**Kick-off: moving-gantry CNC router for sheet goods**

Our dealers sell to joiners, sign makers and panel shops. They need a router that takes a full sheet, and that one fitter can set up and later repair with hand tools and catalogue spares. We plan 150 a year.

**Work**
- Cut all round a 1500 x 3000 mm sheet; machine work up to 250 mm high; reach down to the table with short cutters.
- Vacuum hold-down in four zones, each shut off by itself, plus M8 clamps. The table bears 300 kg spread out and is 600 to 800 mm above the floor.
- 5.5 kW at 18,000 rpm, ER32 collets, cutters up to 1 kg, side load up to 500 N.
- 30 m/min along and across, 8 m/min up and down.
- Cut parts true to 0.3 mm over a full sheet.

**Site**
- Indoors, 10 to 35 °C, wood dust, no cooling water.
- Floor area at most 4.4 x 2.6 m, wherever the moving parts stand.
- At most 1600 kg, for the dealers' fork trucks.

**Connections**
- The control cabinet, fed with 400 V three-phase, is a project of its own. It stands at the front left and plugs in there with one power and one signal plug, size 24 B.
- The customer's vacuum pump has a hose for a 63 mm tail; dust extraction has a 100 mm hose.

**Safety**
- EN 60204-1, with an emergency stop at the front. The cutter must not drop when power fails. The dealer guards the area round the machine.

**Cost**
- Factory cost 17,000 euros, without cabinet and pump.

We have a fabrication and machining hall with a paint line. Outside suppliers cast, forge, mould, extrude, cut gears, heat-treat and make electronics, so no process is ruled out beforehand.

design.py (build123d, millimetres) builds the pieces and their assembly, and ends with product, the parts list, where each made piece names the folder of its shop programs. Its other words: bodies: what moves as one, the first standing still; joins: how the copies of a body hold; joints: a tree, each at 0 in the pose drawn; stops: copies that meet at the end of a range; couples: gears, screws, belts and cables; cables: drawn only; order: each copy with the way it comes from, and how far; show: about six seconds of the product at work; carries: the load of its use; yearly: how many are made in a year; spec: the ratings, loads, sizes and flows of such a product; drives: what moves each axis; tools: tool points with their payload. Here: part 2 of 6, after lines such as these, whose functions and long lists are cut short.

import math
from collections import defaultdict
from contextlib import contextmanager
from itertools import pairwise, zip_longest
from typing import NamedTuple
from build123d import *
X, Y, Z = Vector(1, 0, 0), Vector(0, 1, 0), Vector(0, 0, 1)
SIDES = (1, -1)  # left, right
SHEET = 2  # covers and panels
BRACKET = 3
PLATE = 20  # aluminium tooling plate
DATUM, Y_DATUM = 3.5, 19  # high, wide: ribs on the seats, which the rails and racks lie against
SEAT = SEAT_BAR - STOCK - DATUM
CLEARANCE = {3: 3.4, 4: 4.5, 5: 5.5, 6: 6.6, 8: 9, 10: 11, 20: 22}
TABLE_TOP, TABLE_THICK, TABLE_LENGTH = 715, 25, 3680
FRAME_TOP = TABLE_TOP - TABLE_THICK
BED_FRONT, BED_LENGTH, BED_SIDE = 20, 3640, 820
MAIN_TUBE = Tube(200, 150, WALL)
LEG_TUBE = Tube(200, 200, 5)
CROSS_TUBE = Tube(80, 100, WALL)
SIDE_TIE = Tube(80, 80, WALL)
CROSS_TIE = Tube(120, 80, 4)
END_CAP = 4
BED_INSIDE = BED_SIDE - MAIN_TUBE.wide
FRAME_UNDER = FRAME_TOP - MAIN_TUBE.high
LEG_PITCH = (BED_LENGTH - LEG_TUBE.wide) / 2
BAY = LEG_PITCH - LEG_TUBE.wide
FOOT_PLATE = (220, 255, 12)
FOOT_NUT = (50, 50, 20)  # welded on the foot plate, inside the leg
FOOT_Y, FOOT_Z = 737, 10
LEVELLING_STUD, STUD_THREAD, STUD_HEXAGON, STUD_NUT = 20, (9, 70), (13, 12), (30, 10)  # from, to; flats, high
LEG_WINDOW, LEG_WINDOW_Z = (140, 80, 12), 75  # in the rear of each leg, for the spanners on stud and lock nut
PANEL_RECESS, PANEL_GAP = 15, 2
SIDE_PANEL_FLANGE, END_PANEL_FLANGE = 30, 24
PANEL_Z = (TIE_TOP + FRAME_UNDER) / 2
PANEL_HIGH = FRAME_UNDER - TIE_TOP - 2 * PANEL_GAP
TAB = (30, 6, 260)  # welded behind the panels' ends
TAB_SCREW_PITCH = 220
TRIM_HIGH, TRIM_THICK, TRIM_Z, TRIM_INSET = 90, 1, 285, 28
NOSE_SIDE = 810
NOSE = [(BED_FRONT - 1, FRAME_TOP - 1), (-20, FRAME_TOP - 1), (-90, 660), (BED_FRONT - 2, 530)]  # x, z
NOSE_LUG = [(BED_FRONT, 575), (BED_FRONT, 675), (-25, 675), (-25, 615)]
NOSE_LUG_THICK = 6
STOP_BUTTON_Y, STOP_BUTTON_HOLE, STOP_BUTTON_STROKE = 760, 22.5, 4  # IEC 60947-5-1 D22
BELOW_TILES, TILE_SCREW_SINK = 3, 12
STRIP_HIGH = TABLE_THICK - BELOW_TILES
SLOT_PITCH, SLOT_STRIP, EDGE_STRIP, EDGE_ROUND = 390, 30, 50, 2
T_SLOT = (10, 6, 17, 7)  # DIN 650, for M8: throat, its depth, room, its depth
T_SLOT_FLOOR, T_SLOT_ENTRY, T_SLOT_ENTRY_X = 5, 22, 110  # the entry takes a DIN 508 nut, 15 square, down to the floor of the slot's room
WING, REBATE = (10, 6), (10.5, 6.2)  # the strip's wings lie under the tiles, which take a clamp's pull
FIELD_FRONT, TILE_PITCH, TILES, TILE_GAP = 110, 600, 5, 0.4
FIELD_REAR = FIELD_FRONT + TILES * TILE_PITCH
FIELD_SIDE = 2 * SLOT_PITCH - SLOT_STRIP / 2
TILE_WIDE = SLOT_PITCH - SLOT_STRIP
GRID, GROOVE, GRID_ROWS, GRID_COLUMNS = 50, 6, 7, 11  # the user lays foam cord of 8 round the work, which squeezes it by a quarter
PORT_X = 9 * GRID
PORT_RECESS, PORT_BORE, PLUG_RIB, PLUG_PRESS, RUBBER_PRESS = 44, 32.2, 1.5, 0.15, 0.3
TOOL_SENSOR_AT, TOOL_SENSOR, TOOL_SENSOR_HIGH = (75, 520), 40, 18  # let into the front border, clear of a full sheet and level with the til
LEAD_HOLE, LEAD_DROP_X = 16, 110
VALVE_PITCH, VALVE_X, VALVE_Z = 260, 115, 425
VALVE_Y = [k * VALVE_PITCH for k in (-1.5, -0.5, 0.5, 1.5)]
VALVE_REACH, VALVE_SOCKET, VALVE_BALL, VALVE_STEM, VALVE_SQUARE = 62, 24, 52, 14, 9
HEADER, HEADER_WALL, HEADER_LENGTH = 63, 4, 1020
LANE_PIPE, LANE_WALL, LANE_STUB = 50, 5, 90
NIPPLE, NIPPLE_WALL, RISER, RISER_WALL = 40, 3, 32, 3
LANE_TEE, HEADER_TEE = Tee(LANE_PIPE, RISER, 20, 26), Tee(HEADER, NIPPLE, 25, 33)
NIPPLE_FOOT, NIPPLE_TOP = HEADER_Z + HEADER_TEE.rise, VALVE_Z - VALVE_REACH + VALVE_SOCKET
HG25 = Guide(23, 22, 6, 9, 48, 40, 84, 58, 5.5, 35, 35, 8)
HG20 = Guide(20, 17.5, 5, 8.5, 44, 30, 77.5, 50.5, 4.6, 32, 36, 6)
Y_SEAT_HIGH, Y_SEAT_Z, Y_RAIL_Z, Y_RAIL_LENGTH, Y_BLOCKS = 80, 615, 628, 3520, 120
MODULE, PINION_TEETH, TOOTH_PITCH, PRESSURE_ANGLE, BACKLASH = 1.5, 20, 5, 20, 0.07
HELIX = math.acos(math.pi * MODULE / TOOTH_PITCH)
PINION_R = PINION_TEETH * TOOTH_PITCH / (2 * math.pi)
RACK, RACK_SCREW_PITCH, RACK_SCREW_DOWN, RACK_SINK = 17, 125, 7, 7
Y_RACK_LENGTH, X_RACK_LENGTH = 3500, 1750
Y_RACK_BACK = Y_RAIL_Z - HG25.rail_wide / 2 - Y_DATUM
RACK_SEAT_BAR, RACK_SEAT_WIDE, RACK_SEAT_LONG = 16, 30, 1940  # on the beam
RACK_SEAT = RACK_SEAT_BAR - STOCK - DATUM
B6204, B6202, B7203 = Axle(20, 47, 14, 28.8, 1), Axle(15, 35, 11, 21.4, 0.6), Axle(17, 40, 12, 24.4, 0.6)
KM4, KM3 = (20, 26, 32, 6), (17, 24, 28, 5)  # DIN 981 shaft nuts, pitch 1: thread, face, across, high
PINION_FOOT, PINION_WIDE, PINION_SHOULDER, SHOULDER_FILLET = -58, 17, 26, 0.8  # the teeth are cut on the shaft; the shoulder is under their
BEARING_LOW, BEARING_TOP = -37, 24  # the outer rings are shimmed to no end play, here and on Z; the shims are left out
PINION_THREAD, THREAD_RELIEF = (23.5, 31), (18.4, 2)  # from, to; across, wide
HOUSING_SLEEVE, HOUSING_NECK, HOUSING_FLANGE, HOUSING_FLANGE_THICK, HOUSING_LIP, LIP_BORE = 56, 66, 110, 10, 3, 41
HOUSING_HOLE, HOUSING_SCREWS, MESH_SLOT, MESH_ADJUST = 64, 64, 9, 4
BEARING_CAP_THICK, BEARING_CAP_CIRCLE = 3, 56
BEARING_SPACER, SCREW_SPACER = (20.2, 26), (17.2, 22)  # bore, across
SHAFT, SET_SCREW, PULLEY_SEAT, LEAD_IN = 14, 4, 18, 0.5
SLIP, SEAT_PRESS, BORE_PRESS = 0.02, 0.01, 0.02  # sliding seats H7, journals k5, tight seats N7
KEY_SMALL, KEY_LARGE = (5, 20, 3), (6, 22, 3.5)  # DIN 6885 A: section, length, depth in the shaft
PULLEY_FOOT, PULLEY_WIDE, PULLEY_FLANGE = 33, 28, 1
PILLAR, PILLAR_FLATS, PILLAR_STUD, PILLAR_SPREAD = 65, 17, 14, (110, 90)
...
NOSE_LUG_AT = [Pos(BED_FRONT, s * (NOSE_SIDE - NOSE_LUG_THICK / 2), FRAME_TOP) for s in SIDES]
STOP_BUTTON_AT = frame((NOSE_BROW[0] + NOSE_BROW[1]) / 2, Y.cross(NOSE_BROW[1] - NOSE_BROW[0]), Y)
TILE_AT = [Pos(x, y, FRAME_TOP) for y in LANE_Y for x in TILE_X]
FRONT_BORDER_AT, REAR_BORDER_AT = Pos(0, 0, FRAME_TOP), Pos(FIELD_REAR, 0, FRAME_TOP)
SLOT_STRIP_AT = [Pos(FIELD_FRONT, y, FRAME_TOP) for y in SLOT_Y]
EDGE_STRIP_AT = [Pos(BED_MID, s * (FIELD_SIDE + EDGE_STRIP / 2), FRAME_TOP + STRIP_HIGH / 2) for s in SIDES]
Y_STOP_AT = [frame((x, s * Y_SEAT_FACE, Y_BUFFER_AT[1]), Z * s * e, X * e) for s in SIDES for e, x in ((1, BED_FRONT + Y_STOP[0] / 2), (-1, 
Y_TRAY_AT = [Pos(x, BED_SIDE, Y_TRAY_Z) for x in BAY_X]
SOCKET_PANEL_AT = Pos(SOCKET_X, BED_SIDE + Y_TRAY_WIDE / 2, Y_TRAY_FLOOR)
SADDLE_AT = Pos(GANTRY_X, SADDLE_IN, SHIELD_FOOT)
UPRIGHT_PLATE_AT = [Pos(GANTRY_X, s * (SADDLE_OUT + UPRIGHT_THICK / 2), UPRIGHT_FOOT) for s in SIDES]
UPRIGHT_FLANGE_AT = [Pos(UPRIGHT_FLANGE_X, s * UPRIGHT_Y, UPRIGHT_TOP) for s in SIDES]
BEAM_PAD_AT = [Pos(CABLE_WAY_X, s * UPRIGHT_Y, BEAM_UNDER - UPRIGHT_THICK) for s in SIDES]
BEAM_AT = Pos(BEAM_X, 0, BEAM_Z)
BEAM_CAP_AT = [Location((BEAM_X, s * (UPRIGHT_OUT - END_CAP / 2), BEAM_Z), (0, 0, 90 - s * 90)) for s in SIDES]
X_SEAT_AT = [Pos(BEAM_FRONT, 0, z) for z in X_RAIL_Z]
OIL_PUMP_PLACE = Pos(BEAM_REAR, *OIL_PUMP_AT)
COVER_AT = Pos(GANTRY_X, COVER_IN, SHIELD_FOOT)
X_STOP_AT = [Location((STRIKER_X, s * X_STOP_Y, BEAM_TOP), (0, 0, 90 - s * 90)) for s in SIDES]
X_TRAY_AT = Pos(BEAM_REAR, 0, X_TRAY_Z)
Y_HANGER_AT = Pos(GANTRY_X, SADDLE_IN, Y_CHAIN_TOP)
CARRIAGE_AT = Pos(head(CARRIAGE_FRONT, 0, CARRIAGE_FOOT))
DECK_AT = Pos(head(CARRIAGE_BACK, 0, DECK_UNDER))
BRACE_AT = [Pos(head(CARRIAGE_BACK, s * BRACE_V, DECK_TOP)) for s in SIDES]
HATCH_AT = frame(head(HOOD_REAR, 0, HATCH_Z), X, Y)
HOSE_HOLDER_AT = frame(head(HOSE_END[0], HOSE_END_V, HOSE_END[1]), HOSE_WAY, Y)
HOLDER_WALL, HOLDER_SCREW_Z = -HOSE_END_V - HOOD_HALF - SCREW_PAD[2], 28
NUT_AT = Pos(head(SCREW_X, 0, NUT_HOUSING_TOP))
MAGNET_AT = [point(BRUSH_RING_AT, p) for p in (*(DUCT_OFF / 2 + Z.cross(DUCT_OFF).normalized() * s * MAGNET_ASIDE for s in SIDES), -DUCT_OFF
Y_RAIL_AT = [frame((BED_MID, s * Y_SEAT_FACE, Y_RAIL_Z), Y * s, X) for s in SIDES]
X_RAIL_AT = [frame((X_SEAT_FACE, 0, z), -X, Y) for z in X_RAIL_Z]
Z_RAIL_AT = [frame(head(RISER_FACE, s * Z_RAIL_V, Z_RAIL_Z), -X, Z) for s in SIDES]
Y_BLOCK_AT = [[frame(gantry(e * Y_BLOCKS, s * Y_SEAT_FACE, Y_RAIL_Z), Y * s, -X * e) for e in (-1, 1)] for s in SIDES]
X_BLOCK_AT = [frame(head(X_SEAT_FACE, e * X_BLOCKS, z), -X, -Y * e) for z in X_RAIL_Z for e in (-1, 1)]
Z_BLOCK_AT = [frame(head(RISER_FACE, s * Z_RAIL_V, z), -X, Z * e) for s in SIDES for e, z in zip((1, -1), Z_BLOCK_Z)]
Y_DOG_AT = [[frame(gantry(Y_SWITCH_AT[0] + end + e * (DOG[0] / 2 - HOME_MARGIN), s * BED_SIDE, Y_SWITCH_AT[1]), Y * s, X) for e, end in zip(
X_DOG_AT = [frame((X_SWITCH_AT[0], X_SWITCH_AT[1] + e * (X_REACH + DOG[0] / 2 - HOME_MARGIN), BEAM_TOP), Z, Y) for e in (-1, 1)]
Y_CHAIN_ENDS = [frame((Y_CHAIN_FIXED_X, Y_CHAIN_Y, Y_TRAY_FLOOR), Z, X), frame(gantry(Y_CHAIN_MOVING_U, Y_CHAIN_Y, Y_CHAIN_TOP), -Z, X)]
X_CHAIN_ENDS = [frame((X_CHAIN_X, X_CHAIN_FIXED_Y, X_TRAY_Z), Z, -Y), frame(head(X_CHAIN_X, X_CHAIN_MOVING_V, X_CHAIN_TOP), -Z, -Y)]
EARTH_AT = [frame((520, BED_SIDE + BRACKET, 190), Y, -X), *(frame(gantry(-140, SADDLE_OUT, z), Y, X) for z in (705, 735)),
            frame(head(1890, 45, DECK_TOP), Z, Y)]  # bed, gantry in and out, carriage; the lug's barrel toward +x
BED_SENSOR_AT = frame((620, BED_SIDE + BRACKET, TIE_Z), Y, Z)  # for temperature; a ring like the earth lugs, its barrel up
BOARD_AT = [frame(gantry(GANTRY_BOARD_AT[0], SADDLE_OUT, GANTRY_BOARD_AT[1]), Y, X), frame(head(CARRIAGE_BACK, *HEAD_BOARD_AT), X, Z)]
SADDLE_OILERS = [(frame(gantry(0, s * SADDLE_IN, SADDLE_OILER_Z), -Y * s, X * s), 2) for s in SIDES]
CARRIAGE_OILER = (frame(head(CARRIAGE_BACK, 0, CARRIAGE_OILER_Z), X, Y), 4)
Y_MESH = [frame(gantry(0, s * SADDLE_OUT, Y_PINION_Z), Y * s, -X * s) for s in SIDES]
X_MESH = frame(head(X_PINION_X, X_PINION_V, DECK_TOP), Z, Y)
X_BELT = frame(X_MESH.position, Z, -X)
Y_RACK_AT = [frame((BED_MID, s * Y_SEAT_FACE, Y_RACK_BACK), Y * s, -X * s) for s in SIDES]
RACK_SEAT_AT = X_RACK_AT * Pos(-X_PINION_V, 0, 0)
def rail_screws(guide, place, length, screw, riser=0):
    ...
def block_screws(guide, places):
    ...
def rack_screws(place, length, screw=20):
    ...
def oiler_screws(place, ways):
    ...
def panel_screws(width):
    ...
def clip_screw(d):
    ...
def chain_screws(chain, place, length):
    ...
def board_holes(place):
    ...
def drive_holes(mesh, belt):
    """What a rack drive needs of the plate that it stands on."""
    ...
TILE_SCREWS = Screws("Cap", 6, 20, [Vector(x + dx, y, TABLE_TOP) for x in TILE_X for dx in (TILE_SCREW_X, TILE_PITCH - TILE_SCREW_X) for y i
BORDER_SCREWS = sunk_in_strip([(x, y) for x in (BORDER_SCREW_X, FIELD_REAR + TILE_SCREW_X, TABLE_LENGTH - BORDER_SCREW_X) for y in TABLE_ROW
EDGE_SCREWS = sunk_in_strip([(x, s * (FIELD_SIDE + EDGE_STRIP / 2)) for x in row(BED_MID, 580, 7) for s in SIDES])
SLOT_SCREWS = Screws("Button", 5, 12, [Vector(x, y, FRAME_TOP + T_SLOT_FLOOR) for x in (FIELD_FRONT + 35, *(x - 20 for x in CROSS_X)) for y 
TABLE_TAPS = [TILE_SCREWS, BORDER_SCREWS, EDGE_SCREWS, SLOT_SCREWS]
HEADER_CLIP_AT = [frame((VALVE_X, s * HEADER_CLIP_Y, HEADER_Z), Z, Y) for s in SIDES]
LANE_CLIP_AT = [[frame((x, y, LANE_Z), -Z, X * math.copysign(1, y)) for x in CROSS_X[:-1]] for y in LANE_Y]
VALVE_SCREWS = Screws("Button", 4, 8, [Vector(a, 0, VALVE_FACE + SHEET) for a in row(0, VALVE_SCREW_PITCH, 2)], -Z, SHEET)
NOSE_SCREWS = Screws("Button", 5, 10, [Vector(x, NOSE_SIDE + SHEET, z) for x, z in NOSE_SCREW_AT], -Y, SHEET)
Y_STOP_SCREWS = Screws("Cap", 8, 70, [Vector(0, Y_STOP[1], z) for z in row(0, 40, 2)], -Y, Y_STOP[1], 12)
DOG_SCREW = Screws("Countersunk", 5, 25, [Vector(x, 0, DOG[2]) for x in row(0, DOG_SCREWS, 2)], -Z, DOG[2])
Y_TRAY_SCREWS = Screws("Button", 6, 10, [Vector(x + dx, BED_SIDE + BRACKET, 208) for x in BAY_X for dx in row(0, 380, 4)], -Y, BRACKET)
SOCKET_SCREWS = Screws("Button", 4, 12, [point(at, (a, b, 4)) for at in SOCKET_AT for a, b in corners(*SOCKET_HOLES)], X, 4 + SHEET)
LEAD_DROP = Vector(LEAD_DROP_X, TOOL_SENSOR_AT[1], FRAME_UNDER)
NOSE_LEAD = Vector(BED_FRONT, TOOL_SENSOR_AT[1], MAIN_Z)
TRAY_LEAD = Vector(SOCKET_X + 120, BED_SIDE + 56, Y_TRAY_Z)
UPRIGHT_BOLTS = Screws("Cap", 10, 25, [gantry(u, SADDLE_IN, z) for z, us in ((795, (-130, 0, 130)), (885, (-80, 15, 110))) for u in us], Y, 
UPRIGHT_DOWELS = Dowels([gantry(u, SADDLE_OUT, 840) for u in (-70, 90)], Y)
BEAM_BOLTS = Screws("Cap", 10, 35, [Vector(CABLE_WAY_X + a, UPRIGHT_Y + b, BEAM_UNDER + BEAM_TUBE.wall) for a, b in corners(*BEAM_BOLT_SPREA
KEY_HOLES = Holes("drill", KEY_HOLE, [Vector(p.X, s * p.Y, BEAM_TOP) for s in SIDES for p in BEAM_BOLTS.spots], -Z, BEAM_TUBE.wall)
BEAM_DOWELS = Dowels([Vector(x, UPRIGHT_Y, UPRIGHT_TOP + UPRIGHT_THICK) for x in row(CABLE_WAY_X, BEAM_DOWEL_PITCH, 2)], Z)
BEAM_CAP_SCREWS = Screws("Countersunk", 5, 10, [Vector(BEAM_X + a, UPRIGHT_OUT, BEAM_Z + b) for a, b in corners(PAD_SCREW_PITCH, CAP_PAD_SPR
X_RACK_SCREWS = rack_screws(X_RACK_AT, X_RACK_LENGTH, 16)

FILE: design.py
OIL_PUMP_SCREWS = Screws("Button", 6, 10, [Vector(OIL_PUMP_FLANGE[1], y, OIL_PUMP[2] / 2) for y in row(0, OIL_PUMP_SCREW_PITCH, 2)], -X, OIL_PUMP_FLANGE[1]).moved(OIL_PUMP_PLACE)
OIL_INTO_BEAM = Vector(BEAM_REAR, OIL_PUMP_AT[0] + OIL_PITCH / 2, BEAM_OUTLET[1] + IN_BUNDLE["oil"][1])
OIL_THROUGH_SADDLE = gantry(SADDLE_OIL_U, SADDLE_OUT, SADDLE_OILER_Z - OILER_GALLERY)
COVER_SCREWS = [Screws("Button", 5, 12, [gantry(e * SHIELD_HALF, SADDLE_IN + 11, z) for z in (675, 735)], -X * e, SHEET) for e in (-1, 1)]
Y_HANGER_SCREWS = Screws("Cap", 6, 16, [gantry(u, SADDLE_IN - Y_HANGER_THICK, 495) for u in (-30, 30)], Y, Y_HANGER_THICK)
X_STOP_SCREWS = Screws("Cap", 8, 45, [point(at, (x, -6, X_STOP[2])) for at in X_STOP_AT for x in row(0, 20, 2)], -Z, X_STOP[2], 11)
X_STOP_DOWELS = Dowels([point(at, (0, 10, 0)) for at in X_STOP_AT], -Z)
X_TRAY_SCREWS = Screws("Button", 6, 10, [Vector(BEAM_REAR + SHEET, y, X_TRAY_Z - 22) for y in row(-270, 480, 4)], -X, SHEET)
HOUSING_BOLTS = Screws("Cap", 8, 25, [Vector(a, b, HOUSING_FLANGE_THICK) for a, b in corners(HOUSING_SCREWS)], -Z, HOUSING_FLANGE_THICK, washer=True)
BEARING_CAP_SCREWS = Screws("Button", 4, 10, [Vector(BEARING_CAP_CIRCLE / 2, 0, BEARING_TOP + BEARING_CAP_THICK).rotate(Axis.Z, a) for a in range(0, 360, 90)], -Z, BEARING_CAP_THICK)
MOTOR_PLATE_SCREWS = Screws("Cap", 8, 20, [Vector(a, b, MOTOR_PLATE[2]) for a, b in corners(*PILLAR_SPREAD)], -Z, MOTOR_PLATE[2], washer=True)
MOTOR_SCREWS = Screws("Cap", 6, 16, [Vector(a, b, MOTOR_FLANGE) for a, b in corners(MOTOR_HOLES)], -Z, MOTOR_FLANGE)

X_BLOCK_SCREWS, Z_BLOCK_SCREWS = block_screws(HG25, X_BLOCK_AT), block_screws(HG20, Z_BLOCK_AT)
Z_RAIL_SCREWS = [rail_screws(HG20, at, Z_RAIL_LENGTH, 45, RISER_BAR[0]) for at in Z_RAIL_AT]
DECK_SCREWS = Screws("Cap", 8, 30, [head(CARRIAGE_FRONT, v, DECK_UNDER + PLATE / 2) for v in (-120, -45, 45, 120)], X, PLATE, 8.5)
BRACE_BACK_SCREWS = Screws("Cap", 6, 25, [head(CARRIAGE_FRONT, s * BRACE_V, z) for s in SIDES for z in row(1560, 110, 3)], X, PLATE, 6.5)
BRACE_FOOT_SCREWS = Screws("Cap", 6, 25, [head(x, s * BRACE_V, DECK_UNDER) for s in SIDES for x in (1885, 2000)], Z, PLATE, 6.5)
BRACE_HEAD_SCREWS = Screws("Cap", 6, 25, [head(x, s * BRACE_V, TOP_PLATE_TOP) for s in SIDES for x in (1870, 1925)], -Z, PLATE, 6.5)
TOP_PLATE_SCREWS = Screws("Cap", 8, 30, [head(CARRIAGE_FRONT + PLATE / 2, v, TOP_PLATE_TOP) for v in (-130, -90, 90, 130)], -Z, PLATE, 8.5)
STRIKER_SCREWS = Screws("Cap", 8, 40, [head(STRIKER_X, v, DECK_UNDER - STRIKER[2]) for v in (-80, 80)], Z, STRIKER[2], 8.5)
X_HANGER_SCREWS = Screws("Cap", 6, 45, [head(X_HANGER_SCREW_X, v, X_CHAIN_TOP) for v in row(X_CHAIN_MOVING_V - CHAIN_LINK / 2, 26, 2)], Z, DECK_UNDER - X_CHAIN_TOP, 6.5)
FIXED_BLOCK_SCREWS = Screws("Cap", 6, 25, [head(SCREW_X + a, b, TOP_PLATE_TOP) for a, b in corners(28, 56)], -Z, PLATE, 6.5)
STEADY_SCREWS = Screws("Cap", 8, 55, [head(Z_BLOCK_FRONT, v, STEADY_TOP - STEADY_SCREW_DOWN) for v in (-26, 26)], X, CARRIAGE_FRONT - Z_BLOCK_FRONT, 9)
RISER_DOWELS = Dowels([head(CARRIAGE_FRONT, s * Z_RAIL_V, z) for s in SIDES for z in row(Z_RAIL_Z, 2 * RISER_DOWEL_Z, 2)], -X)
RISER_HOLE = RISER_DOWELS._replace(spots=RISER_DOWELS.spots[1:2]).slip()  # the left riser's upper dowel
STEADY_DOWELS = Dowels([head(CARRIAGE_FRONT, s * Z_BLOCK_DOWEL_V, STEADY_TOP - STEADY_SCREW_DOWN) for s in SIDES], -X)
TOP_PLATE_DOWELS = Dowels([head(CARRIAGE_FRONT + PLATE / 2, s * 110, CARRIAGE_TOP) for s in SIDES], Z)
HOOD_SCREW_AT = [(1860, DECK_UNDER), (2030, DECK_UNDER), (1790, CARRIAGE_TOP), (1898, CARRIAGE_TOP)]
HOOD_SCREWS = [Screws("Button", 5, 12, [head(x, s * HOOD_HALF, z + PLATE / 2) for x, z in HOOD_SCREW_AT], -Y * s, SHEET) for s in SIDES]
GUARD_SCREWS = [Screws("Button", 5, 12, [head(CARRIAGE_FRONT + PLATE / 2, s * GUARD_HALF, z) for z in row(1200, 125, 3)], -Y * s, SHEET) for s in SIDES]
PANE_SCREWS = Screws("Button", 4, 12, [Vector(a, WINDOW_Z + b, 0) for a, b in corners(PANE_SCREW_PITCH, WINDOW[1] + PANE_LAP)], Z, SHEET + PANE_THICK)
SKIRT_SCREWS = Screws("Button", 4, 8, [Vector(a, CLAMP_Z, 0) for a in row(0, CLAMP_PITCH, 3)], Z, SHEET + SKIRT_THICK)
HOSE_HOLDER_SCREWS = Screws("Button", 5, 8, [Vector(HOLDER_WALL - BRACKET, b, HOLDER_SCREW_Z) for b in row(0, PAD_SCREW_PITCH, 2)], X, BRACKET).moved(HOSE_HOLDER_AT)
HATCH_SCREWS = Screws("Button", 5, 10, [Vector(a, b, SHEET) for a, b in corners(PAD_SCREW_PITCH, HATCH_SCREW_PITCH)], -Z, 2 * SHEET).moved(HATCH_AT)

NUT_SCREWS = Screws("Cap", 6, 25, [Vector(0, NUT_CIRCLE / 2, NUT_FLANGE_THICK).rotate(Axis.Z, a + b) for a in (0, 180) for b in (-45, 0, 45)], -Z, NUT_FLANGE_THICK).moved(NUT_AT)
NUT_HOUSING_SCREWS = Screws("Cap", 8, 25, [head(SLIDE_FRONT, a, NUT_HOUSING_SCREW_Z + b) for a, b in corners(*NUT_HOUSING_SPREAD)], X, PLATE, 8.5)
NUT_HOUSING_DOWELS = Dowels([head(SLIDE_BACK, v, NUT_HOUSING_SCREW_Z) for v in row(0, NUT_HOUSING_SPREAD[0], 2)], X)
ADAPTER_SCREWS = Screws("Cap", 8, 25, [head(ADAPTER_FRONT, s * ADAPTER_SCREW_V, z) for s in SIDES for z in ADAPTER_SCREW_Z], X, PLATE, 8.5)
ADAPTER_DOWELS = Dowels([head(SLIDE_FRONT, s * ADAPTER_SCREW_V, ADAPTER_DOWEL_Z) for s in SIDES], -X)
SPINDLE_SCREWS = Screws("Cap", 8, 25, [head(SLIDE_FRONT, s * SPINDLE_SCREW_V, z) for s in SIDES for z in SPINDLE_SCREW_Z], -X, PLATE, 8.5)
SHOE_SCREWS = Screws("Cap", 6, 30, [head(ADAPTER_FRONT + PLATE / 2, v, SPINDLE_FOOT - SHOE_THICK) for v in (-60, 60)], Z, SHOE_THICK)
CONDUIT_ARM_SCREWS = Screws("Button", 6, 16, [head(SLIDE_FRONT + PLATE / 2, v, SLIDE_TOP + CONDUIT_ARM_THICK) for v in (-20, 20)], -Z, CONDUIT_ARM_THICK)
OIL_THROUGH_SLIDE = Holes("drill", OIL_HOLE, [head(SLIDE_FRONT, s * Z_RAIL_V, sum(Z_BLOCK_Z) / 2) for s in SIDES], X, PLATE)

Y_SWITCH_HOLES = [Holes("tap", SWITCH, [gantry(Y_SWITCH_AT[0], s * SADDLE_OUT, Y_SWITCH_AT[1])], -Y * s, PLATE) for s in SIDES]
X_SWITCH_HOLE = Holes("tap", SWITCH, [head(*X_SWITCH_AT, DECK_TOP)], -Z, PLATE)
Z_SWITCH_HOLE = Holes("tap", SWITCH, [head(CARRIAGE_FRONT, *Z_SWITCH_AT)], X, PLATE)
EARTH_SCREWS = [Screws("Button", 6, 12, [at.position + heading(at, Z) * EARTH_GRIP], heading(at, -Z), EARTH_GRIP) for at in EARTH_AT]
BED_SENSOR_SCREW = Screws("Button", 6, 12, [point(BED_SENSOR_AT, (0, 0, LUG_THICK))], -Y, LUG_THICK + BRACKET)


def magnet_pockets(way):
    return Holes("drill", MAGNET_POCKET, MAGNET_AT, way, MAGNET[1], False)


def z_buffer_spots(z):
    return [head(SCREW_X + Z_BUFFER_AT[0], s * Z_BUFFER_AT[1], z) for s in SIDES]


def stud_holes(buffer, spots, way):
    return Holes("tap", buffer[2], spots, way, 1.5 * buffer[2] + 2, False)


# ---------------------------------------------------------------- Bed: one weldment


def make_left_side_beam():
    with BuildPart() as piece:
        hollow_section(MAIN_TUBE, BED_LENGTH - 2 * END_CAP, Plane.YZ)
        drill(piece, SIDE_BEAM_AT, *(screws.tapped(MAIN_TUBE.wall) for screws in (*TABLE_TAPS, *(DOG_SCREW.moved(at) for at in Y_DOG_AT[0]))))
    return piece.part


def make_right_side_beam():
    return mirrored(make_left_side_beam())


def make_front_beam():
    with BuildPart() as piece:
        hollow_section(MAIN_TUBE, 2 * BED_INSIDE, Plane.XZ)
        leads = [  # tool sensor and stop button
            Holes("drill", LEAD_HOLE, [Vector(*TOOL_SENSOR_AT, FRAME_TOP)], -Z, MAIN_TUBE.wall),
            Holes("drill", SIGNAL_HOLE, [LEAD_DROP], Z, MAIN_TUBE.wall),
            Holes("drill", LEAD_HOLE, [NOSE_LEAD], X, MAIN_TUBE.wall),
        ]
        drill(piece, END_BEAM_AT[0], *(screws.tapped(MAIN_TUBE.wall) for screws in TABLE_TAPS), *leads)
    return piece.part


def make_rear_beam():
    with BuildPart() as piece:
        hollow_section(MAIN_TUBE, 2 * BED_INSIDE, Plane.XZ)
        drill(piece, END_BEAM_AT[1], BORDER_SCREWS.tapped(MAIN_TUBE.wall))
    return piece.part


def make_cross_member():
    with BuildPart() as piece:
        hollow_section(CROSS_TUBE, 2 * BED_INSIDE, Plane.XZ)
        clips = clip_screw(LANE_PIPE)._replace(spots=[clip_screw(LANE_PIPE).moved(lane[0]).spots[0] for lane in LANE_CLIP_AT], way=Z)
        drill(piece, CROSS_AT[0], *(screws.tapped(CROSS_TUBE.wall) for screws in (*TABLE_TAPS, clips)))
    return piece.part


def make_side_beam_cap():
    with BuildPart() as piece:
        with BuildSketch(Plane.YZ):
            RectangleRounded(MAIN_TUBE.wide, MAIN_TUBE.high, MAIN_TUBE.radius)
        extrude(amount=END_CAP / 2, both=True)
    return piece.part


def make_leg():
    with BuildPart() as piece:
        hollow_section(LEG_TUBE, FRAME_UNDER - FOOT_Z - FOOT_PLATE[2], Plane.XY)
        with BuildSketch(Plane.YZ.offset(LEG_TUBE.wide / 2)):
            with Locations((0, LEG_WINDOW_Z - LEG_AT[0].position.Z)):
                RectangleRounded(*LEG_WINDOW)
        extrude(amount=-LEG_TUBE.wall, mode=Mode.SUBTRACT)
    return piece.part


def make_foot_plate():
    with BuildPart() as piece:
        with BuildSketch():
            RectangleRounded(*FOOT_PLATE[:2], 4)
        extrude(amount=FOOT_PLATE[2])
        drill(piece, ORIGIN, Holes("drill", CLEARANCE[LEVELLING_STUD], [Vector()], Z, FOOT_PLATE[2]))
    return piece.part


def make_foot_nut():
    with BuildPart() as piece:
        Box(*FOOT_NUT, align=(Align.CENTER, Align.CENTER, Align.MIN))
        drill(piece, ORIGIN, Holes("tap", LEVELLING_STUD, [Vector()], Z, FOOT_NUT[2]))
    return piece.part


def make_right_tie():
    """Its one hole vents it in the stress-relief furnace."""
    with BuildPart() as piece:
        hollow_section(SIDE_TIE, BAY, Plane.YZ)
        drill(piece, ORIGIN, Holes("drill", 8, [Vector(0, 0, -SIDE_TIE.high / 2)], Z, SIDE_TIE.wall))
    return piece.part


def make_left_tie():
    with BuildPart() as piece:
        hollow_section(SIDE_TIE, BAY, Plane.YZ)
        drill(piece, LEFT_TIE_AT[0], Y_TRAY_SCREWS.tapped(SIDE_TIE.wall), EARTH_SCREWS[0]._replace(grip=EARTH_GRIP + BRACKET).tapped(SIDE_TIE.wall),
              BED_SENSOR_SCREW.tapped(SIDE_TIE.wall))
    return piece.part


def make_cross_tie():
    with BuildPart() as piece:
        hollow_section(CROSS_TIE, 2 * BED_INSIDE, Plane.XZ)
        drill(piece, CROSS_TIE_AT[0], *(clip_screw(HEADER).moved(at).tapped(CROSS_TIE.wall) for at in HEADER_CLIP_AT))
    return piece.part


def make_y_rail_seat():
    """The rail stands on its rib, and the rack's back lies under it."""
    rib = Y_RACK_BACK - Y_SEAT_Z
    with BuildPart() as piece:
        block(row(0, BED_LENGTH, 2), (0, SEAT), row(0, Y_SEAT_HIGH, 2))
        block(row(0, Y_RAIL_LENGTH, 2), (SEAT, SEAT + DATUM), (rib, rib + Y_DATUM))
        drill(piece, Y_SEAT_AT[0], rail_screws(HG25, Y_RAIL_AT[0], Y_RAIL_LENGTH, 25).tapped(SEAT), rack_screws(Y_RACK_AT[0], Y_RACK_LENGTH).tapped(SEAT),
              *(Y_STOP_SCREWS.moved(at).tapped(SEAT) for at in Y_STOP_AT[:2]))
    return piece.part


def make_panel_tab():
    with BuildPart() as piece:
        Box(*TAB)
        drill(piece, ORIGIN, Holes("tap", 6, [Vector(0, -TAB[1] / 2, z) for z in row(0, TAB_SCREW_PITCH, 2)], Y, TAB[1]))
    return piece.part


def make_nose_lug():
    with BuildPart() as piece:
        with BuildSketch(Plane.XZ):
            Polygon(*shifted(NOSE_LUG, BED_FRONT, FRAME_TOP), align=None)
        extrude(amount=NOSE_LUG_THICK / 2, both=True)
        drill(piece, NOSE_LUG_AT[0], NOSE_SCREWS.tapped(NOSE_LUG_THICK))
    return piece.part


# ---------------------------------------------------------------- Panels, nose and trays


def panel(width, flange, *holes):
    """A tray that faces -y, between two legs."""
    with BuildPart() as piece:
        half = PANEL_HIGH / 2
        fold(Plane.YZ, [(flange, half), (0, half), (0, -half), (flange, -half)], (PANEL_GAP - width / 2, width / 2 - PANEL_GAP))
        drill(piece, ORIGIN, panel_screws(width).clear(), *holes)
    return piece.part


def make_side_panel():
    return panel(BAY, SIDE_PANEL_FLANGE)

def make_front_panel():
    stems = Holes("drill", VALVE_STEM + 4, [Vector(y, 0, VALVE_Z - PANEL_Z) for y in VALVE_Y], Y, SHEET)
    return panel(2 * BED_INSIDE, END_PANEL_FLANGE, stems, *(VALVE_SCREWS.moved(FRONT_PANEL_AT.inverse() * at).clear() for at in VALVE_AT))


def make_rear_panel():
    return panel(2 * BED_INSIDE, END_PANEL_FLANGE)


def trim_strip(width):
    with BuildPart() as piece:
        with BuildSketch(Plane.XZ):
            RectangleRounded(width - 2 * TRIM_INSET, TRIM_HIGH, 2)
        extrude(amount=TRIM_THICK)
    return piece.part


def make_side_trim():
    return trim_strip(BAY)


def make_front_trim():
    return trim_strip(2 * BED_INSIDE)


def make_nose():
    with BuildPart() as piece:
        fold(Plane.XZ, shifted(NOSE, BED_FRONT, FRAME_TOP), (-NOSE_SIDE, NOSE_SIDE))
        drill(piece, NOSE_AT, Holes("drill", STOP_BUTTON_HOLE, [STOP_BUTTON_AT.position], heading(STOP_BUTTON_AT, -Z), SHEET))
    return piece.part


def make_nose_end():
    with BuildPart() as piece:
        with BuildSketch(Plane.XZ) as outline:
            Polygon(*shifted(NOSE, BED_FRONT, FRAME_TOP), align=None)
            fillet(outline.vertices().sort_by(Axis.X)[:2], 2 * SHEET)
        extrude(amount=SHEET / 2, both=True)
        drill(piece, NOSE_END_AT[0], NOSE_SCREWS.clear())
    return piece.part


def y_tray(place, *holes):
    with BuildPart() as piece:
        fold(Plane.YZ, [(0, Y_TRAY_WALLS[0]), (0, 0), (Y_TRAY_WIDE, 0), (Y_TRAY_WIDE, Y_TRAY_WALLS[1])], (1 - LEG_PITCH / 2, LEG_PITCH / 2 - 1), BRACKET)
        drill(piece, place, Y_TRAY_SCREWS.clear(), *holes)
    return piece.part


def make_lead_tray():
    return y_tray(Y_TRAY_AT[0], Holes("drill", SIGNAL_HOLE, [TRAY_LEAD], Z, BRACKET), EARTH_SCREWS[0].clear(EARTH_GRIP, BRACKET), BED_SENSOR_SCREW.clear(LUG_THICK),
                  chain_screws(Y_CHAIN, Y_CHAIN_ENDS[0], 10).clear(BRACKET, BRACKET))


def make_y_chain_tray():
    return y_tray(Y_TRAY_AT[1])


def make_chain_guide():
    with BuildPart() as piece:
        fold(Plane.YZ, [(-25, 0), (0, 0), (0, Y_TRAY_WALLS[1] - BRACKET)], (1 - LEG_PITCH / 2, LEG_PITCH / 2 - 1))
    return piece.part


def make_socket_panel():
    """A channel that stands on the tray."""
    wide, high, cheek = SOCKET_PANEL
    with BuildPart() as piece:
        fold(Plane.XY, [(cheek, wide / 2), (0, wide / 2), (0, -wide / 2), (cheek, -wide / 2)], (0, high))
        with BuildSketch(Plane.YZ):
            with Locations([(0, z - Y_TRAY_FLOOR) for z in SOCKET_Z]):
                RectangleRounded(SOCKET_BODY[0] + 1, SOCKET_BODY[1] + 1, 2)
        extrude(amount=SHEET, mode=Mode.SUBTRACT)
        drill(piece, SOCKET_PANEL_AT, SOCKET_SCREWS.clear(4))
    return piece.part


def make_y_stop():
    with BuildPart() as piece:
        with BuildSketch(Plane.XZ):
            RectangleRounded(Y_STOP[0], Y_STOP[2], Y_STOP_ROUND)
        extrude(amount=-Y_STOP[1])
        drill(piece, ORIGIN, Y_STOP_SCREWS.clear(), stud_holes(Y_BUFFER, [Vector(Y_STOP[0] / 2, Y_BUFFER_AT[0], 0)], -X))
    return piece.part


def make_home_dog():
    with BuildPart() as piece:
        Box(*DOG, align=(Align.CENTER, Align.CENTER, Align.MIN))
        drill(piece, ORIGIN, DOG_SCREW.clear())
    return piece.part


# ---------------------------------------------------------------- Table and vacuum pipes

GRID_X = row(TILE_PITCH / 2, GRID, GRID_COLUMNS)
GRID_Y = row(0, GRID, GRID_ROWS)


def make_table_tile():
    with BuildPart() as piece:
        with Locations((TILE_PITCH / 2, 0, TABLE_THICK / 2)):
            Box(TILE_PITCH - TILE_GAP, TILE_WIDE - TILE_GAP, TABLE_THICK)
        with BuildSketch(Plane.XY.offset(TABLE_THICK)):
            with Locations([(TILE_PITCH / 2, y) for y in GRID_Y]):
                SlotCenterToCenter(GRID_X[-1] - GRID_X[0], GROOVE)
            with Locations([(x, 0) for x in GRID_X]):
                SlotCenterToCenter(GRID_Y[-1] - GRID_Y[0], GROOVE, rotation=90)
        extrude(amount=-GROOVE, mode=Mode.SUBTRACT)
        for s in SIDES:
            block((0, TILE_PITCH), (s * (TILE_WIDE / 2 - REBATE[0]), s * TILE_WIDE / 2), (0, REBATE[1]), Mode.SUBTRACT)
        port = Holes("drill", PORT_BORE, [point(TILE_AT[0], (PORT_X, 0, TABLE_THICK))], -Z, TABLE_THICK, True, PORT_RECESS, GROOVE)
        drill(piece, TILE_AT[0], TILE_SCREWS.clear(), port)
    return piece.part


def make_front_border():
    with BuildPart() as piece:
        block((0, FIELD_FRONT - TILE_GAP), (TILE_GAP - FIELD_SIDE, FIELD_SIDE - TILE_GAP), (0, STRIP_HIGH))
        sensor = Holes("drill", 12, [Vector(*TOOL_SENSOR_AT, FRAME_TOP + STRIP_HIGH)], -Z, STRIP_HIGH, True, TOOL_SENSOR + 0.2, TOOL_SENSOR_HIGH - BELOW_TILES)
        drill(piece, FRONT_BORDER_AT, BORDER_SCREWS.clear(), sensor)
    return piece.part


def make_rear_border():
    with BuildPart() as piece:
        block((TILE_GAP, TABLE_LENGTH - FIELD_REAR), (TILE_GAP - FIELD_SIDE, FIELD_SIDE - TILE_GAP), (0, STRIP_HIGH))
        drill(piece, REAR_BORDER_AT, BORDER_SCREWS.clear())
    return piece.part


def t_slot_outline():
    throat, lip, room, deep = T_SLOT
    half = [(SLOT_STRIP / 2 + WING[0], 0), (SLOT_STRIP / 2 + WING[0], WING[1]), (SLOT_STRIP / 2, WING[1]),
            (SLOT_STRIP / 2, STRIP_HIGH), (throat / 2, STRIP_HIGH), (throat / 2, STRIP_HIGH - lip), (room / 2, STRIP_HIGH - lip),
            (room / 2, STRIP_HIGH - lip - deep), (throat / 2, STRIP_HIGH - lip - deep), (throat / 2, T_SLOT_FLOOR)]
    return half + [(-y, z) for y, z in reversed(half)]


def make_t_slot_strip():
    with BuildPart() as piece:
        with BuildSketch(Plane.YZ):
            Polygon(*t_slot_outline(), align=None)
        extrude(amount=FIELD_REAR - FIELD_FRONT)
        entry = Holes("drill", T_SLOT_ENTRY, [point(SLOT_STRIP_AT[0], (T_SLOT_ENTRY_X, 0, STRIP_HIGH))], -Z, T_SLOT[1] + T_SLOT[3], False)  # the T-nuts go in here
        drill(piece, SLOT_STRIP_AT[0], SLOT_SCREWS.clear()._replace(spots=[p - Z * T_SLOT_FLOOR for p in SLOT_SCREWS.spots], way=Z), entry)
    return piece.part


def make_edge_strip():
    with BuildPart() as piece:
        with BuildSketch(Plane.YZ):
            RectangleRounded(EDGE_STRIP, STRIP_HIGH, EDGE_ROUND)
        extrude(amount=TABLE_LENGTH / 2, both=True)
        drill(piece, EDGE_STRIP_AT[0], EDGE_SCREWS.clear())
    return piece.part


def length_of_pipe(d, wall, length):
    with BuildPart() as piece:
        pipe(d, wall, length)
    return piece.part


def make_header():
    return length_of_pipe(HEADER, HEADER_WALL, VALVE_PITCH - 2 * HEADER_TEE.stop)


def make_header_stub():
    return length_of_pipe(HEADER, HEADER_WALL, HEADER_LENGTH / 2 - VALVE_Y[-1] - HEADER_TEE.stop)


def make_lane_pipe():
    return length_of_pipe(LANE_PIPE, LANE_WALL, TILE_PITCH - 2 * LANE_TEE.stop)


def make_lane_stub():
    return length_of_pipe(LANE_PIPE, LANE_WALL, LANE_STUB)


def make_nipple():
    return length_of_pipe(NIPPLE, NIPPLE_WALL, NIPPLE_TOP - NIPPLE_FOOT)


# ---------------------------------------------------------------- Gantry


def make_left_saddle():
    """Carries the two blocks, the rack drive and the upright."""
    inset, side, foot, tab = 2 * SHEET, SHIELD_HALF - SHEET, SHIELD_FOOT + 7, BOX_HALF - 7
    top, knee = SHIELD_TOP - inset, SHOULDER - 5
    lower = [(side, knee), (side, foot + SHIELD_CHAMFER), (side - SHIELD_CHAMFER, foot), (tab, foot), (tab, BOX_FOOT + 6)]
    outline = [(front_edge(top, inset), top), *((-u, z) for u, z in lower), *reversed(lower), (rear_edge(top, inset), top)]
    with BuildPart() as piece:
        with BuildSketch(Plane.XZ) as shape:
            Polygon(*shifted(outline, 0, SHIELD_FOOT), align=None)
            fillet([shape.vertices().sort_by_distance((s * tab, foot - SHIELD_FOOT))[0] for s in SIDES], 8)
        extrude(amount=-PLATE)
        drill(piece, SADDLE_AT, block_screws(HG25, Y_BLOCK_AT[0]).clear(), *drive_holes(Y_MESH[0], Y_MESH[0]), UPRIGHT_BOLTS.clear(),
              UPRIGHT_DOWELS.tight(PLATE), Y_SWITCH_HOLES[0], board_holes(BOARD_AT[0]), *(screws.tapped(PLATE) for screws in (*EARTH_SCREWS[1:3], Y_HANGER_SCREWS)),
              Holes("drill", LEAD_HOLE, [OIL_THROUGH_SADDLE], -Y, PLATE), *(screws.tapped() for screws in (*COVER_SCREWS, oiler_screws(*SADDLE_OILERS[0]))))
    return piece.part


def make_right_saddle():
    return mirrored(make_left_saddle())


def upright_outline(foot):
    edges = [(front_edge, foot), (rear_edge, foot), (rear_edge, UPRIGHT_TOP), (front_edge, UPRIGHT_TOP)]
    return [(edge(z, UPRIGHT_INSET), z - foot) for edge, z in edges]


def make_left_upright_plate():
    with BuildPart() as piece:
        with BuildSketch(Plane.XZ):
            Polygon(*upright_outline(UPRIGHT_FOOT), align=None)
        extrude(amount=UPRIGHT_THICK / 2, both=True)
        drill(piece, UPRIGHT_PLATE_AT[0], UPRIGHT_BOLTS.tapped(UPRIGHT_THICK), UPRIGHT_DOWELS.slip(UPRIGHT_THICK))
    return piece.part


def make_right_upright_plate():
    return mirrored(make_left_upright_plate())


def make_upright_skin():
    with BuildPart() as piece:
        with BuildSketch(Plane.XZ):
            Polygon(*upright_outline(UPRIGHT_SKIN_FOOT), align=None)
        extrude(amount=UPRIGHT_SKIN / 2, both=True)
    return piece.part


def upright_rib(lean):
    """Hangs from its upper outer edge along -z, its thickness toward +x."""
    wide = UPRIGHT_OUT - SADDLE_OUT - UPRIGHT_THICK - UPRIGHT_SKIN
    long = round((UPRIGHT_TOP - UPRIGHT_SKIN_FOOT) / math.cos(math.radians(lean))) - 6
    with BuildPart() as piece:
        block((0, UPRIGHT_SKIN), (-wide / 2, wide / 2), (-long, 0))
    return piece.part


def make_front_rib():
    return upright_rib(FRONT_LEAN)


def make_rear_rib():
    return upright_rib(REAR_LEAN)


def cable_ways(z, way, depth):
    return Holes("drill", CABLE_WAY, [Vector(CABLE_WAY_X, s * UPRIGHT_Y, z) for s in SIDES], way, depth)


def bolt_ways(z, depth):
    """For the beam's bolts, drilled from below."""
    return Holes("drill", CLEARANCE[BEAM_BOLTS.m], [Vector(p.X, s * p.Y, z) for s in SIDES for p in BEAM_BOLTS.spots], Z, depth)


def make_upright_flange():
    with BuildPart() as piece:
        Box(UPRIGHT_FLANGE, UPRIGHT_OUT - SADDLE_OUT, UPRIGHT_THICK, align=(Align.CENTER, Align.CENTER, Align.MIN))
        drill(piece, UPRIGHT_FLANGE_AT[0], BEAM_BOLTS.tapped(UPRIGHT_THICK), BEAM_DOWELS.tight(UPRIGHT_THICK), cable_ways(UPRIGHT_TOP, Z, UPRIGHT_THICK))
    return piece.part


def make_beam_pad():
    under = BEAM_UNDER - UPRIGHT_THICK
    with BuildPart() as piece:
        Box(BEAM_PAD, UPRIGHT_OUT - SADDLE_OUT, UPRIGHT_THICK, align=(Align.CENTER, Align.CENTER, Align.MIN))
        drill(piece, BEAM_PAD_AT[0], bolt_ways(under, UPRIGHT_THICK), BEAM_DOWELS.slip(UPRIGHT_THICK), cable_ways(under, Z, UPRIGHT_THICK))
    return piece.part


def make_beam():
    wall = BEAM_TUBE.wall
    with BuildPart() as piece:
        hollow_section(BEAM_TUBE, 2 * (UPRIGHT_OUT - END_CAP), Plane.XZ)
        screws = [X_STOP_SCREWS, X_TRAY_SCREWS, OIL_PUMP_SCREWS, *(DOG_SCREW.moved(at) for at in X_DOG_AT)]
        outlets = [Holes("drill", CABLE_WAY, [Vector(BEAM_REAR, *BEAM_OUTLET)], -X, wall), Holes("drill", SIGNAL_HOLE, [OIL_INTO_BEAM], -X, wall)]
        drill(piece, BEAM_AT, *(s.tapped(wall) for s in screws), X_STOP_DOWELS.slip(wall), bolt_ways(BEAM_UNDER, wall), KEY_HOLES, cable_ways(BEAM_UNDER, Z, wall), *outlets)
    return piece.part


def make_beam_cap():
    """It comes off, for the beam's bolts and to draw the leads through."""
    with BuildPart() as piece:
        with BuildSketch(Plane.XZ):
            RectangleRounded(BEAM_TUBE.wide, BEAM_TUBE.high, BEAM_TUBE.radius)
        extrude(amount=END_CAP / 2, both=True)
        drill(piece, BEAM_CAP_AT[0], BEAM_CAP_SCREWS.clear())
    return piece.part


def make_x_rail_seat():
    """The rail stands on its rib."""
    long = row(0, 2 * UPRIGHT_OUT, 2)
    with BuildPart() as piece:
        block((-SEAT, 0), long, row(0, X_SEAT_HIGH, 2))
        block((-SEAT - DATUM, -SEAT), long, (-X_SEAT_HIGH / 2, -HG25.rail_wide / 2))
        drill(piece, X_SEAT_AT[0], rail_screws(HG25, X_RAIL_AT[0], 2 * UPRIGHT_OUT, 25).tapped(SEAT))
    return piece.part


def make_x_rack_seat():
    """The rack's back lies against its rib."""
    long = row(0, RACK_SEAT_LONG, 2)
    with BuildPart() as piece:
        block(long, (-RACK, RACK_SEAT_WIDE - RACK), (-RACK_SEAT, 0))
        block(long, (0, RACK_SEAT_WIDE - RACK), (0, DATUM))
        drill(piece, RACK_SEAT_AT, X_RACK_SCREWS.tapped(RACK_SEAT))
    return piece.part


def make_x_stop():
    with BuildPart() as piece:
        with BuildSketch():
            RectangleRounded(*X_STOP[:2], X_STOP_ROUND)
        extrude(amount=X_STOP[2])
        drill(piece, X_STOP_AT[0], X_STOP_SCREWS.clear(), X_STOP_DOWELS.tight())
    return piece.part


def make_x_chain_tray():
    with BuildPart() as piece:
        fold(Plane.XZ, [(X_TRAY_WIDE, 14), (X_TRAY_WIDE, 0), (0, 0), (0, -33)], (-X_TRAY_END, UPRIGHT_OUT))
        drill(piece, X_TRAY_AT, X_TRAY_SCREWS.clear(), chain_screws(X_CHAIN, X_CHAIN_ENDS[0], 10).clear(BRACKET, SHEET))
    return piece.part


def make_y_chain_hanger():
    with BuildPart() as piece:
        fold(Plane.YZ, [(-Y_HANGER_THICK, 108), (-Y_HANGER_THICK, 0), (Y_CHAIN_Y + Y_CHAIN / 2 - SADDLE_IN, 0)], (Y_CHAIN_MOVING_U, -Y_CHAIN_MOVING_U), Y_HANGER_THICK)
        drill(piece, Y_HANGER_AT, Y_HANGER_SCREWS.clear(), chain_screws(Y_CHAIN, Y_CHAIN_ENDS[1], 8).tapped(Y_HANGER_THICK))
    return piece.part


def make_left_cover_wall():
    top, knee = SHIELD_TOP - SHEET - 0.5, SHIELD_FOOT + SHIELD_CHAMFER
    lower = [(SHIELD_HALF, SHOULDER), (SHIELD_HALF, knee), (SHIELD_HALF - SHIELD_CHAMFER, SHIELD_FOOT)]
    path = [(front_edge(top), top), *((-u, z) for u, z in lower), *reversed(lower), (rear_edge(top), top)]
    out = [COVER_TOP_OUT - 1.5, COVER_OUT - SHEET - 1, COVER_OUT - SHEET, COVER_OUT - SHEET]
    with BuildPart() as piece:
        fold(Plane.XZ, shifted(path, 0, SHIELD_FOOT), [(COVER_IN - y, 0) for y in out + out[::-1]])
        block((SHEET - BOX_HALF, BOX_HALF - SHEET), (0, UPRIGHT_OUT - SHEET - COVER_IN), (0, SHEET), Mode.SUBTRACT)
        drill(piece, COVER_AT, *(screws.clear() for screws in COVER_SCREWS))
    return piece.part


def make_right_cover_wall():
    return mirrored(make_left_cover_wall())


def make_left_cover_face():
    path = [(COVER_OUT, SHIELD_FOOT), (COVER_OUT, SHIELD_FOOT + SHIELD_CHAMFER), (COVER_OUT, SHOULDER), (COVER_TOP_OUT, SHIELD_TOP), (UPRIGHT_OUT + 1, SHIELD_TOP)]
    full, top = (-SHIELD_HALF, SHIELD_HALF), (front_edge(SHIELD_TOP - SHEET), rear_edge(SHIELD_TOP - SHEET))
    with BuildPart() as piece:
        fold(Plane.YZ, shifted(path, COVER_IN, SHIELD_FOOT), [(SHIELD_CHAMFER - SHIELD_HALF, SHIELD_HALF - SHIELD_CHAMFER), full, full, top, top])
    return piece.part


def make_right_cover_face():
    return mirrored(make_left_cover_face())


def vents(plane, middles, count):
    """Rows of slots through sheet that lies on the plane."""
    with BuildSketch(plane) as slots:
        with Locations(middles):
            with GridLocations(VENT_PITCH, 0, count, 1):
                SlotOverall(*VENT, rotation=90)
    extrude(slots.sketch, amount=SHEET, mode=Mode.SUBTRACT)


def pulley_box(lead_notch):
    high, deep = SHIELD_FOOT - BOX_FOOT, UPRIGHT_OUT - SHEET - COVER_IN
    with BuildPart() as piece:
        fold(Plane.XZ, [(-BOX_HALF, 0), (-BOX_HALF, -high), (BOX_HALF, -high), (BOX_HALF, 0)], (-deep, 0))
        vents(Plane.XY.offset(-high), [(0, deep / 2)], 7)
        if lead_notch:
            block(BOX_NOTCH, (0, BOX_NOTCH_DEEP), (-high, SHEET - high), Mode.SUBTRACT)
    return piece.part


def make_left_pulley_box():
    return pulley_box(lead_notch=True)


def make_right_pulley_box():
    return pulley_box(lead_notch=False)


def make_pulley_box_end():
    with BuildPart() as piece:
        with BuildSketch(Plane.XZ) as outline:
            Rectangle(2 * BOX_HALF, SHIELD_FOOT - BOX_FOOT, align=(Align.CENTER, Align.MAX))
            fillet(outline.vertices().group_by(Axis.Y)[0], 2 * SHEET)
        extrude(amount=SHEET / 2, both=True)
    return piece.part


# ---------------------------------------------------------------- Rack drive


def make_bearing_housing():
    bore, foot, c = (B6204.outside + SLIP) / 2, BEARING_LOW - HOUSING_LIP, LEAD_IN
    with BuildPart() as piece:
        turn([(LIP_BORE / 2, foot), (HOUSING_SLEEVE / 2 - 1, foot), (HOUSING_SLEEVE / 2, foot + 1), (HOUSING_SLEEVE / 2, 0), (HOUSING_FLANGE / 2, 0),
              (HOUSING_FLANGE / 2, HOUSING_FLANGE_THICK - c), (HOUSING_FLANGE / 2 - c, HOUSING_FLANGE_THICK), (HOUSING_NECK / 2, HOUSING_FLANGE_THICK),
              (HOUSING_NECK / 2, BEARING_TOP - c), (HOUSING_NECK / 2 - c, BEARING_TOP), (bore + c, BEARING_TOP), (bore, BEARING_TOP - c), (bore, BEARING_LOW), (LIP_BORE / 2, BEARING_LOW)])
        with BuildSketch():  # the slots set the mesh
            with Locations(corners(HOUSING_SCREWS)):
                SlotCenterToCenter(MESH_ADJUST, MESH_SLOT, rotation=90)
        extrude(amount=HOUSING_FLANGE_THICK, mode=Mode.SUBTRACT)
        drill(piece, ORIGIN, BEARING_CAP_SCREWS.tapped())
    return piece.part


def make_bearing_cap():
    with BuildPart() as piece:
        pipe(HOUSING_NECK, (HOUSING_NECK - LIP_BORE) / 2, BEARING_CAP_THICK)
        drill(piece, Pos(0, 0, BEARING_TOP), BEARING_CAP_SCREWS.clear())
    return piece.part


def keyway(key, d, z):
    """A closed seat for a key on the -y side of a shaft."""
    with BuildSketch(Plane.XZ.offset(d / 2 - key[2])) as slot:
        with Locations((0, z)):
            SlotOverall(key[1], key[0], rotation=90)
    extrude(slot.sketch, amount=key[0], mode=Mode.SUBTRACT)


TRANSVERSE = math.atan(slope(PRESSURE_ANGLE) / math.cos(HELIX))
PINION_TOP, PINION_TIP, JOURNAL = PINION_FOOT + PINION_WIDE, PINION_R + MODULE, B6204.bore + SEAT_PRESS
PULLEY_KEY_Z, SHAFT_END = PULLEY_FOOT + PULLEY_WIDE / 2, PULLEY_FOOT + PULLEY_WIDE


def pinion_teeth():
    """Left-handed, with a tooth toward +y at their foot."""
    base, root = PINION_R * math.cos(TRANSVERSE), PINION_R - 1.25 * MODULE
    involute = lambda r: math.tan(math.acos(base / r)) - math.acos(base / r)
    half = lambda r: math.degrees(math.pi / (2 * PINION_TEETH) + involute(PINION_R) - involute(max(r, base)))
    radii = [base + (PINION_TIP - base) * k / 4 for k in range(5)]
    edges, step = [], 360 / PINION_TEETH
    for k in range(PINION_TEETH):
        at = lambda r, turned: (Y * r).rotate(Axis.Z, k * step + turned)
        rising, falling = [at(r, -half(r)) for r in radii], [at(r, half(r)) for r in reversed(radii)]
        edges += [Edge.make_line(at(root, -half(root)), rising[0]), Edge.make_spline(rising), Edge.make_line(rising[-1], falling[0]), Edge.make_spline(falling),
                  Edge.make_line(falling[-1], at(root, half(root))), Edge.make_line(at(root, half(root)), at(root, step - half(root)))]
    twist = -math.degrees(PINION_WIDE * math.tan(HELIX) / PINION_R)
    return Solid.extrude_linear_with_rotation(Face(Wire(edges)), (0, 0, 0), (0, 0, PINION_WIDE), twist).moved(Pos(0, 0, PINION_FOOT))


def make_pinion_shaft():
    """Pinion, shoulder, journal, thread and pulley seat in one; the teeth are induction hardened."""
    (low, high), relief, c = PINION_THREAD, THREAD_RELIEF[0] / 2, LEAD_IN
    journal, thread, hub, shoulder = JOURNAL / 2, KM4[0] / 2, PULLEY_SEAT / 2, PINION_SHOULDER / 2
    core = shoulder + 0.9
    with BuildPart() as piece:
        with BuildSketch(Plane.XZ) as half:
            Polygon((0, PINION_FOOT), (core, PINION_FOOT), (core, PINION_TOP), (shoulder, PINION_TOP), (shoulder, BEARING_LOW), (journal, BEARING_LOW),
                    (journal, low - THREAD_RELIEF[1]), (relief, low - THREAD_RELIEF[1]), (relief, low), (thread, low), (thread, high - c), (thread - c, high), (hub, high),
                    (hub, SHAFT_END - c), (hub - c, SHAFT_END), (0, SHAFT_END), align=None)
            fillet([half.vertices().sort_by_distance(p)[0] for p in ((shoulder, PINION_TOP), (journal, BEARING_LOW))], SHOULDER_FILLET)
        revolve(axis=Axis.Z)
        add(pinion_teeth())
        keyway(KEY_LARGE, PULLEY_SEAT, PULLEY_KEY_Z)
    return piece.part


def make_bearing_spacer():
    return make_ring(*BEARING_SPACER, BEARING_TOP - BEARING_LOW - 2 * B6204.wide)


def make_screw_spacer():
    return make_ring(*SCREW_SPACER, PLATE)


def make_motor_plate():
    with BuildPart() as piece:
        with BuildSketch():
            RectangleRounded(*MOTOR_PLATE[:2], 8)
            Circle(MOTOR_PILOT / 2 + 0.2, mode=Mode.SUBTRACT)
            with Locations(corners(*PILLAR_SPREAD)):  # the slots tension the belt
                SlotCenterToCenter(BELT_ADJUST, CLEARANCE[MOTOR_PLATE_SCREWS.m], rotation=90, mode=Mode.SUBTRACT)
        extrude(amount=MOTOR_PLATE[2])
        drill(piece, Pos(0, 0, -MOTOR_PLATE[2]), MOTOR_SCREWS.tapped(MOTOR_PLATE[2]))
    return piece.part

# ---------------------------------------------------------------- Carriage


def make_carriage_plate():
    wide, step, top = GUARD_HALF - SHEET, CARRIAGE_STEP - CARRIAGE_FOOT, CARRIAGE_TOP - CARRIAGE_FOOT
    half = [(wide, 0), (wide, step), (HEAD_HALF, step), (HEAD_HALF, top)]
    with BuildPart() as piece:
        with BuildSketch(Plane.YZ) as outline:
            Polygon(*half, *((-v, z) for v, z in reversed(half)), align=None)
            fillet([v for v in outline.vertices() if abs(v.Y - step) < 1 and abs(v.X) < wide - 1], 8)
        extrude(amount=PLATE)
        drill(piece, CARRIAGE_AT, X_BLOCK_SCREWS.clear(), DECK_SCREWS.clear(), BRACE_BACK_SCREWS.clear(), STEADY_SCREWS.tapped(PLATE), TOP_PLATE_SCREWS.tapped(),
              *(screws.tapped(PLATE) for screws in Z_RAIL_SCREWS), *(screws.tapped() for screws in (*GUARD_SCREWS, oiler_screws(*CARRIAGE_OILER))), board_holes(BOARD_AT[1]),
              Z_SWITCH_HOLE, RISER_DOWELS.tight(PLATE), STEADY_DOWELS.tight(PLATE), TOP_PLATE_DOWELS.tight())
    return piece.part


def deck_notch(more, low, high, mode):
    """Where the leads come up; it reaches back to the hood."""
    first, rear = X_CHAIN_X + in_chain(IN_X_CHAIN, IN_X_CHAIN[0], X_LEAD_GAP) - CARRIAGE_BACK, HOOD_REAR - SHEET - CARRIAGE_BACK
    rod(DECK_NOTCH + 2 * more, (first, LEADS_V, low), Z, high - low, mode)
    block((first, rear), row(LEADS_V, DECK_NOTCH + 2 * more, 2), (low, high), mode)


def head_plate(square, tapered, taper):
    """A plate between the hood's sides, from the x of its square end to that of its tapered one."""
    half = [(square, HEAD_HALF), (tapered + math.copysign(taper, square - tapered), HEAD_HALF), (tapered, HEAD_HALF - SEAM_ROOM)]
    with BuildSketch() as outline:
        Polygon(*half, *((x, -v) for x, v in reversed(half)), align=None)
    extrude(outline.sketch, amount=PLATE, dir=Z)


def make_drive_deck():
    """Reaches back over the beam and carries the X drive."""
    with BuildPart() as piece:
        head_plate(0, DECK_REAR - CARRIAGE_BACK, DECK_TAPER)
        deck_notch(0, 0, PLATE, Mode.SUBTRACT)
        with BuildSketch():  # the oil lines go down to the blocks
            RectangleRounded(2 * OIL_NOTCH[1], OIL_NOTCH[0], OIL_NOTCH[2])
        extrude(amount=PLATE, mode=Mode.SUBTRACT)
        drill(piece, DECK_AT, *drive_holes(X_MESH, X_BELT), DECK_SCREWS.tapped(), BRACE_FOOT_SCREWS.clear(), STRIKER_SCREWS.tapped(PLATE), X_HANGER_SCREWS.tapped(PLATE),
              X_SWITCH_HOLE, EARTH_SCREWS[3].tapped(PLATE), *(screws.tapped() for screws in HOOD_SCREWS))
    return piece.part


def make_brace():
    high = CARRIAGE_TOP - DECK_TOP
    with BuildPart() as piece:
        with BuildSketch(Plane.XZ) as outline:
            Polygon((0, 0), (BRACE_FOOT, 0), (BRACE_FOOT, 30), (BRACE_HEAD, high - 30), (BRACE_HEAD, high), (0, high), align=None)
            fillet(outline.vertices().sort_by_distance((BRACE_HEAD, high - 30))[0], 30)
            with Locations((65, high / 2)):
                SlotOverall(200, 50, rotation=90, mode=Mode.SUBTRACT)
        extrude(amount=BRACE_THICK / 2, both=True)
        drill(piece, BRACE_AT[0], BRACE_BACK_SCREWS.tapped(), BRACE_FOOT_SCREWS.tapped(), BRACE_HEAD_SCREWS.tapped())
    return piece.part
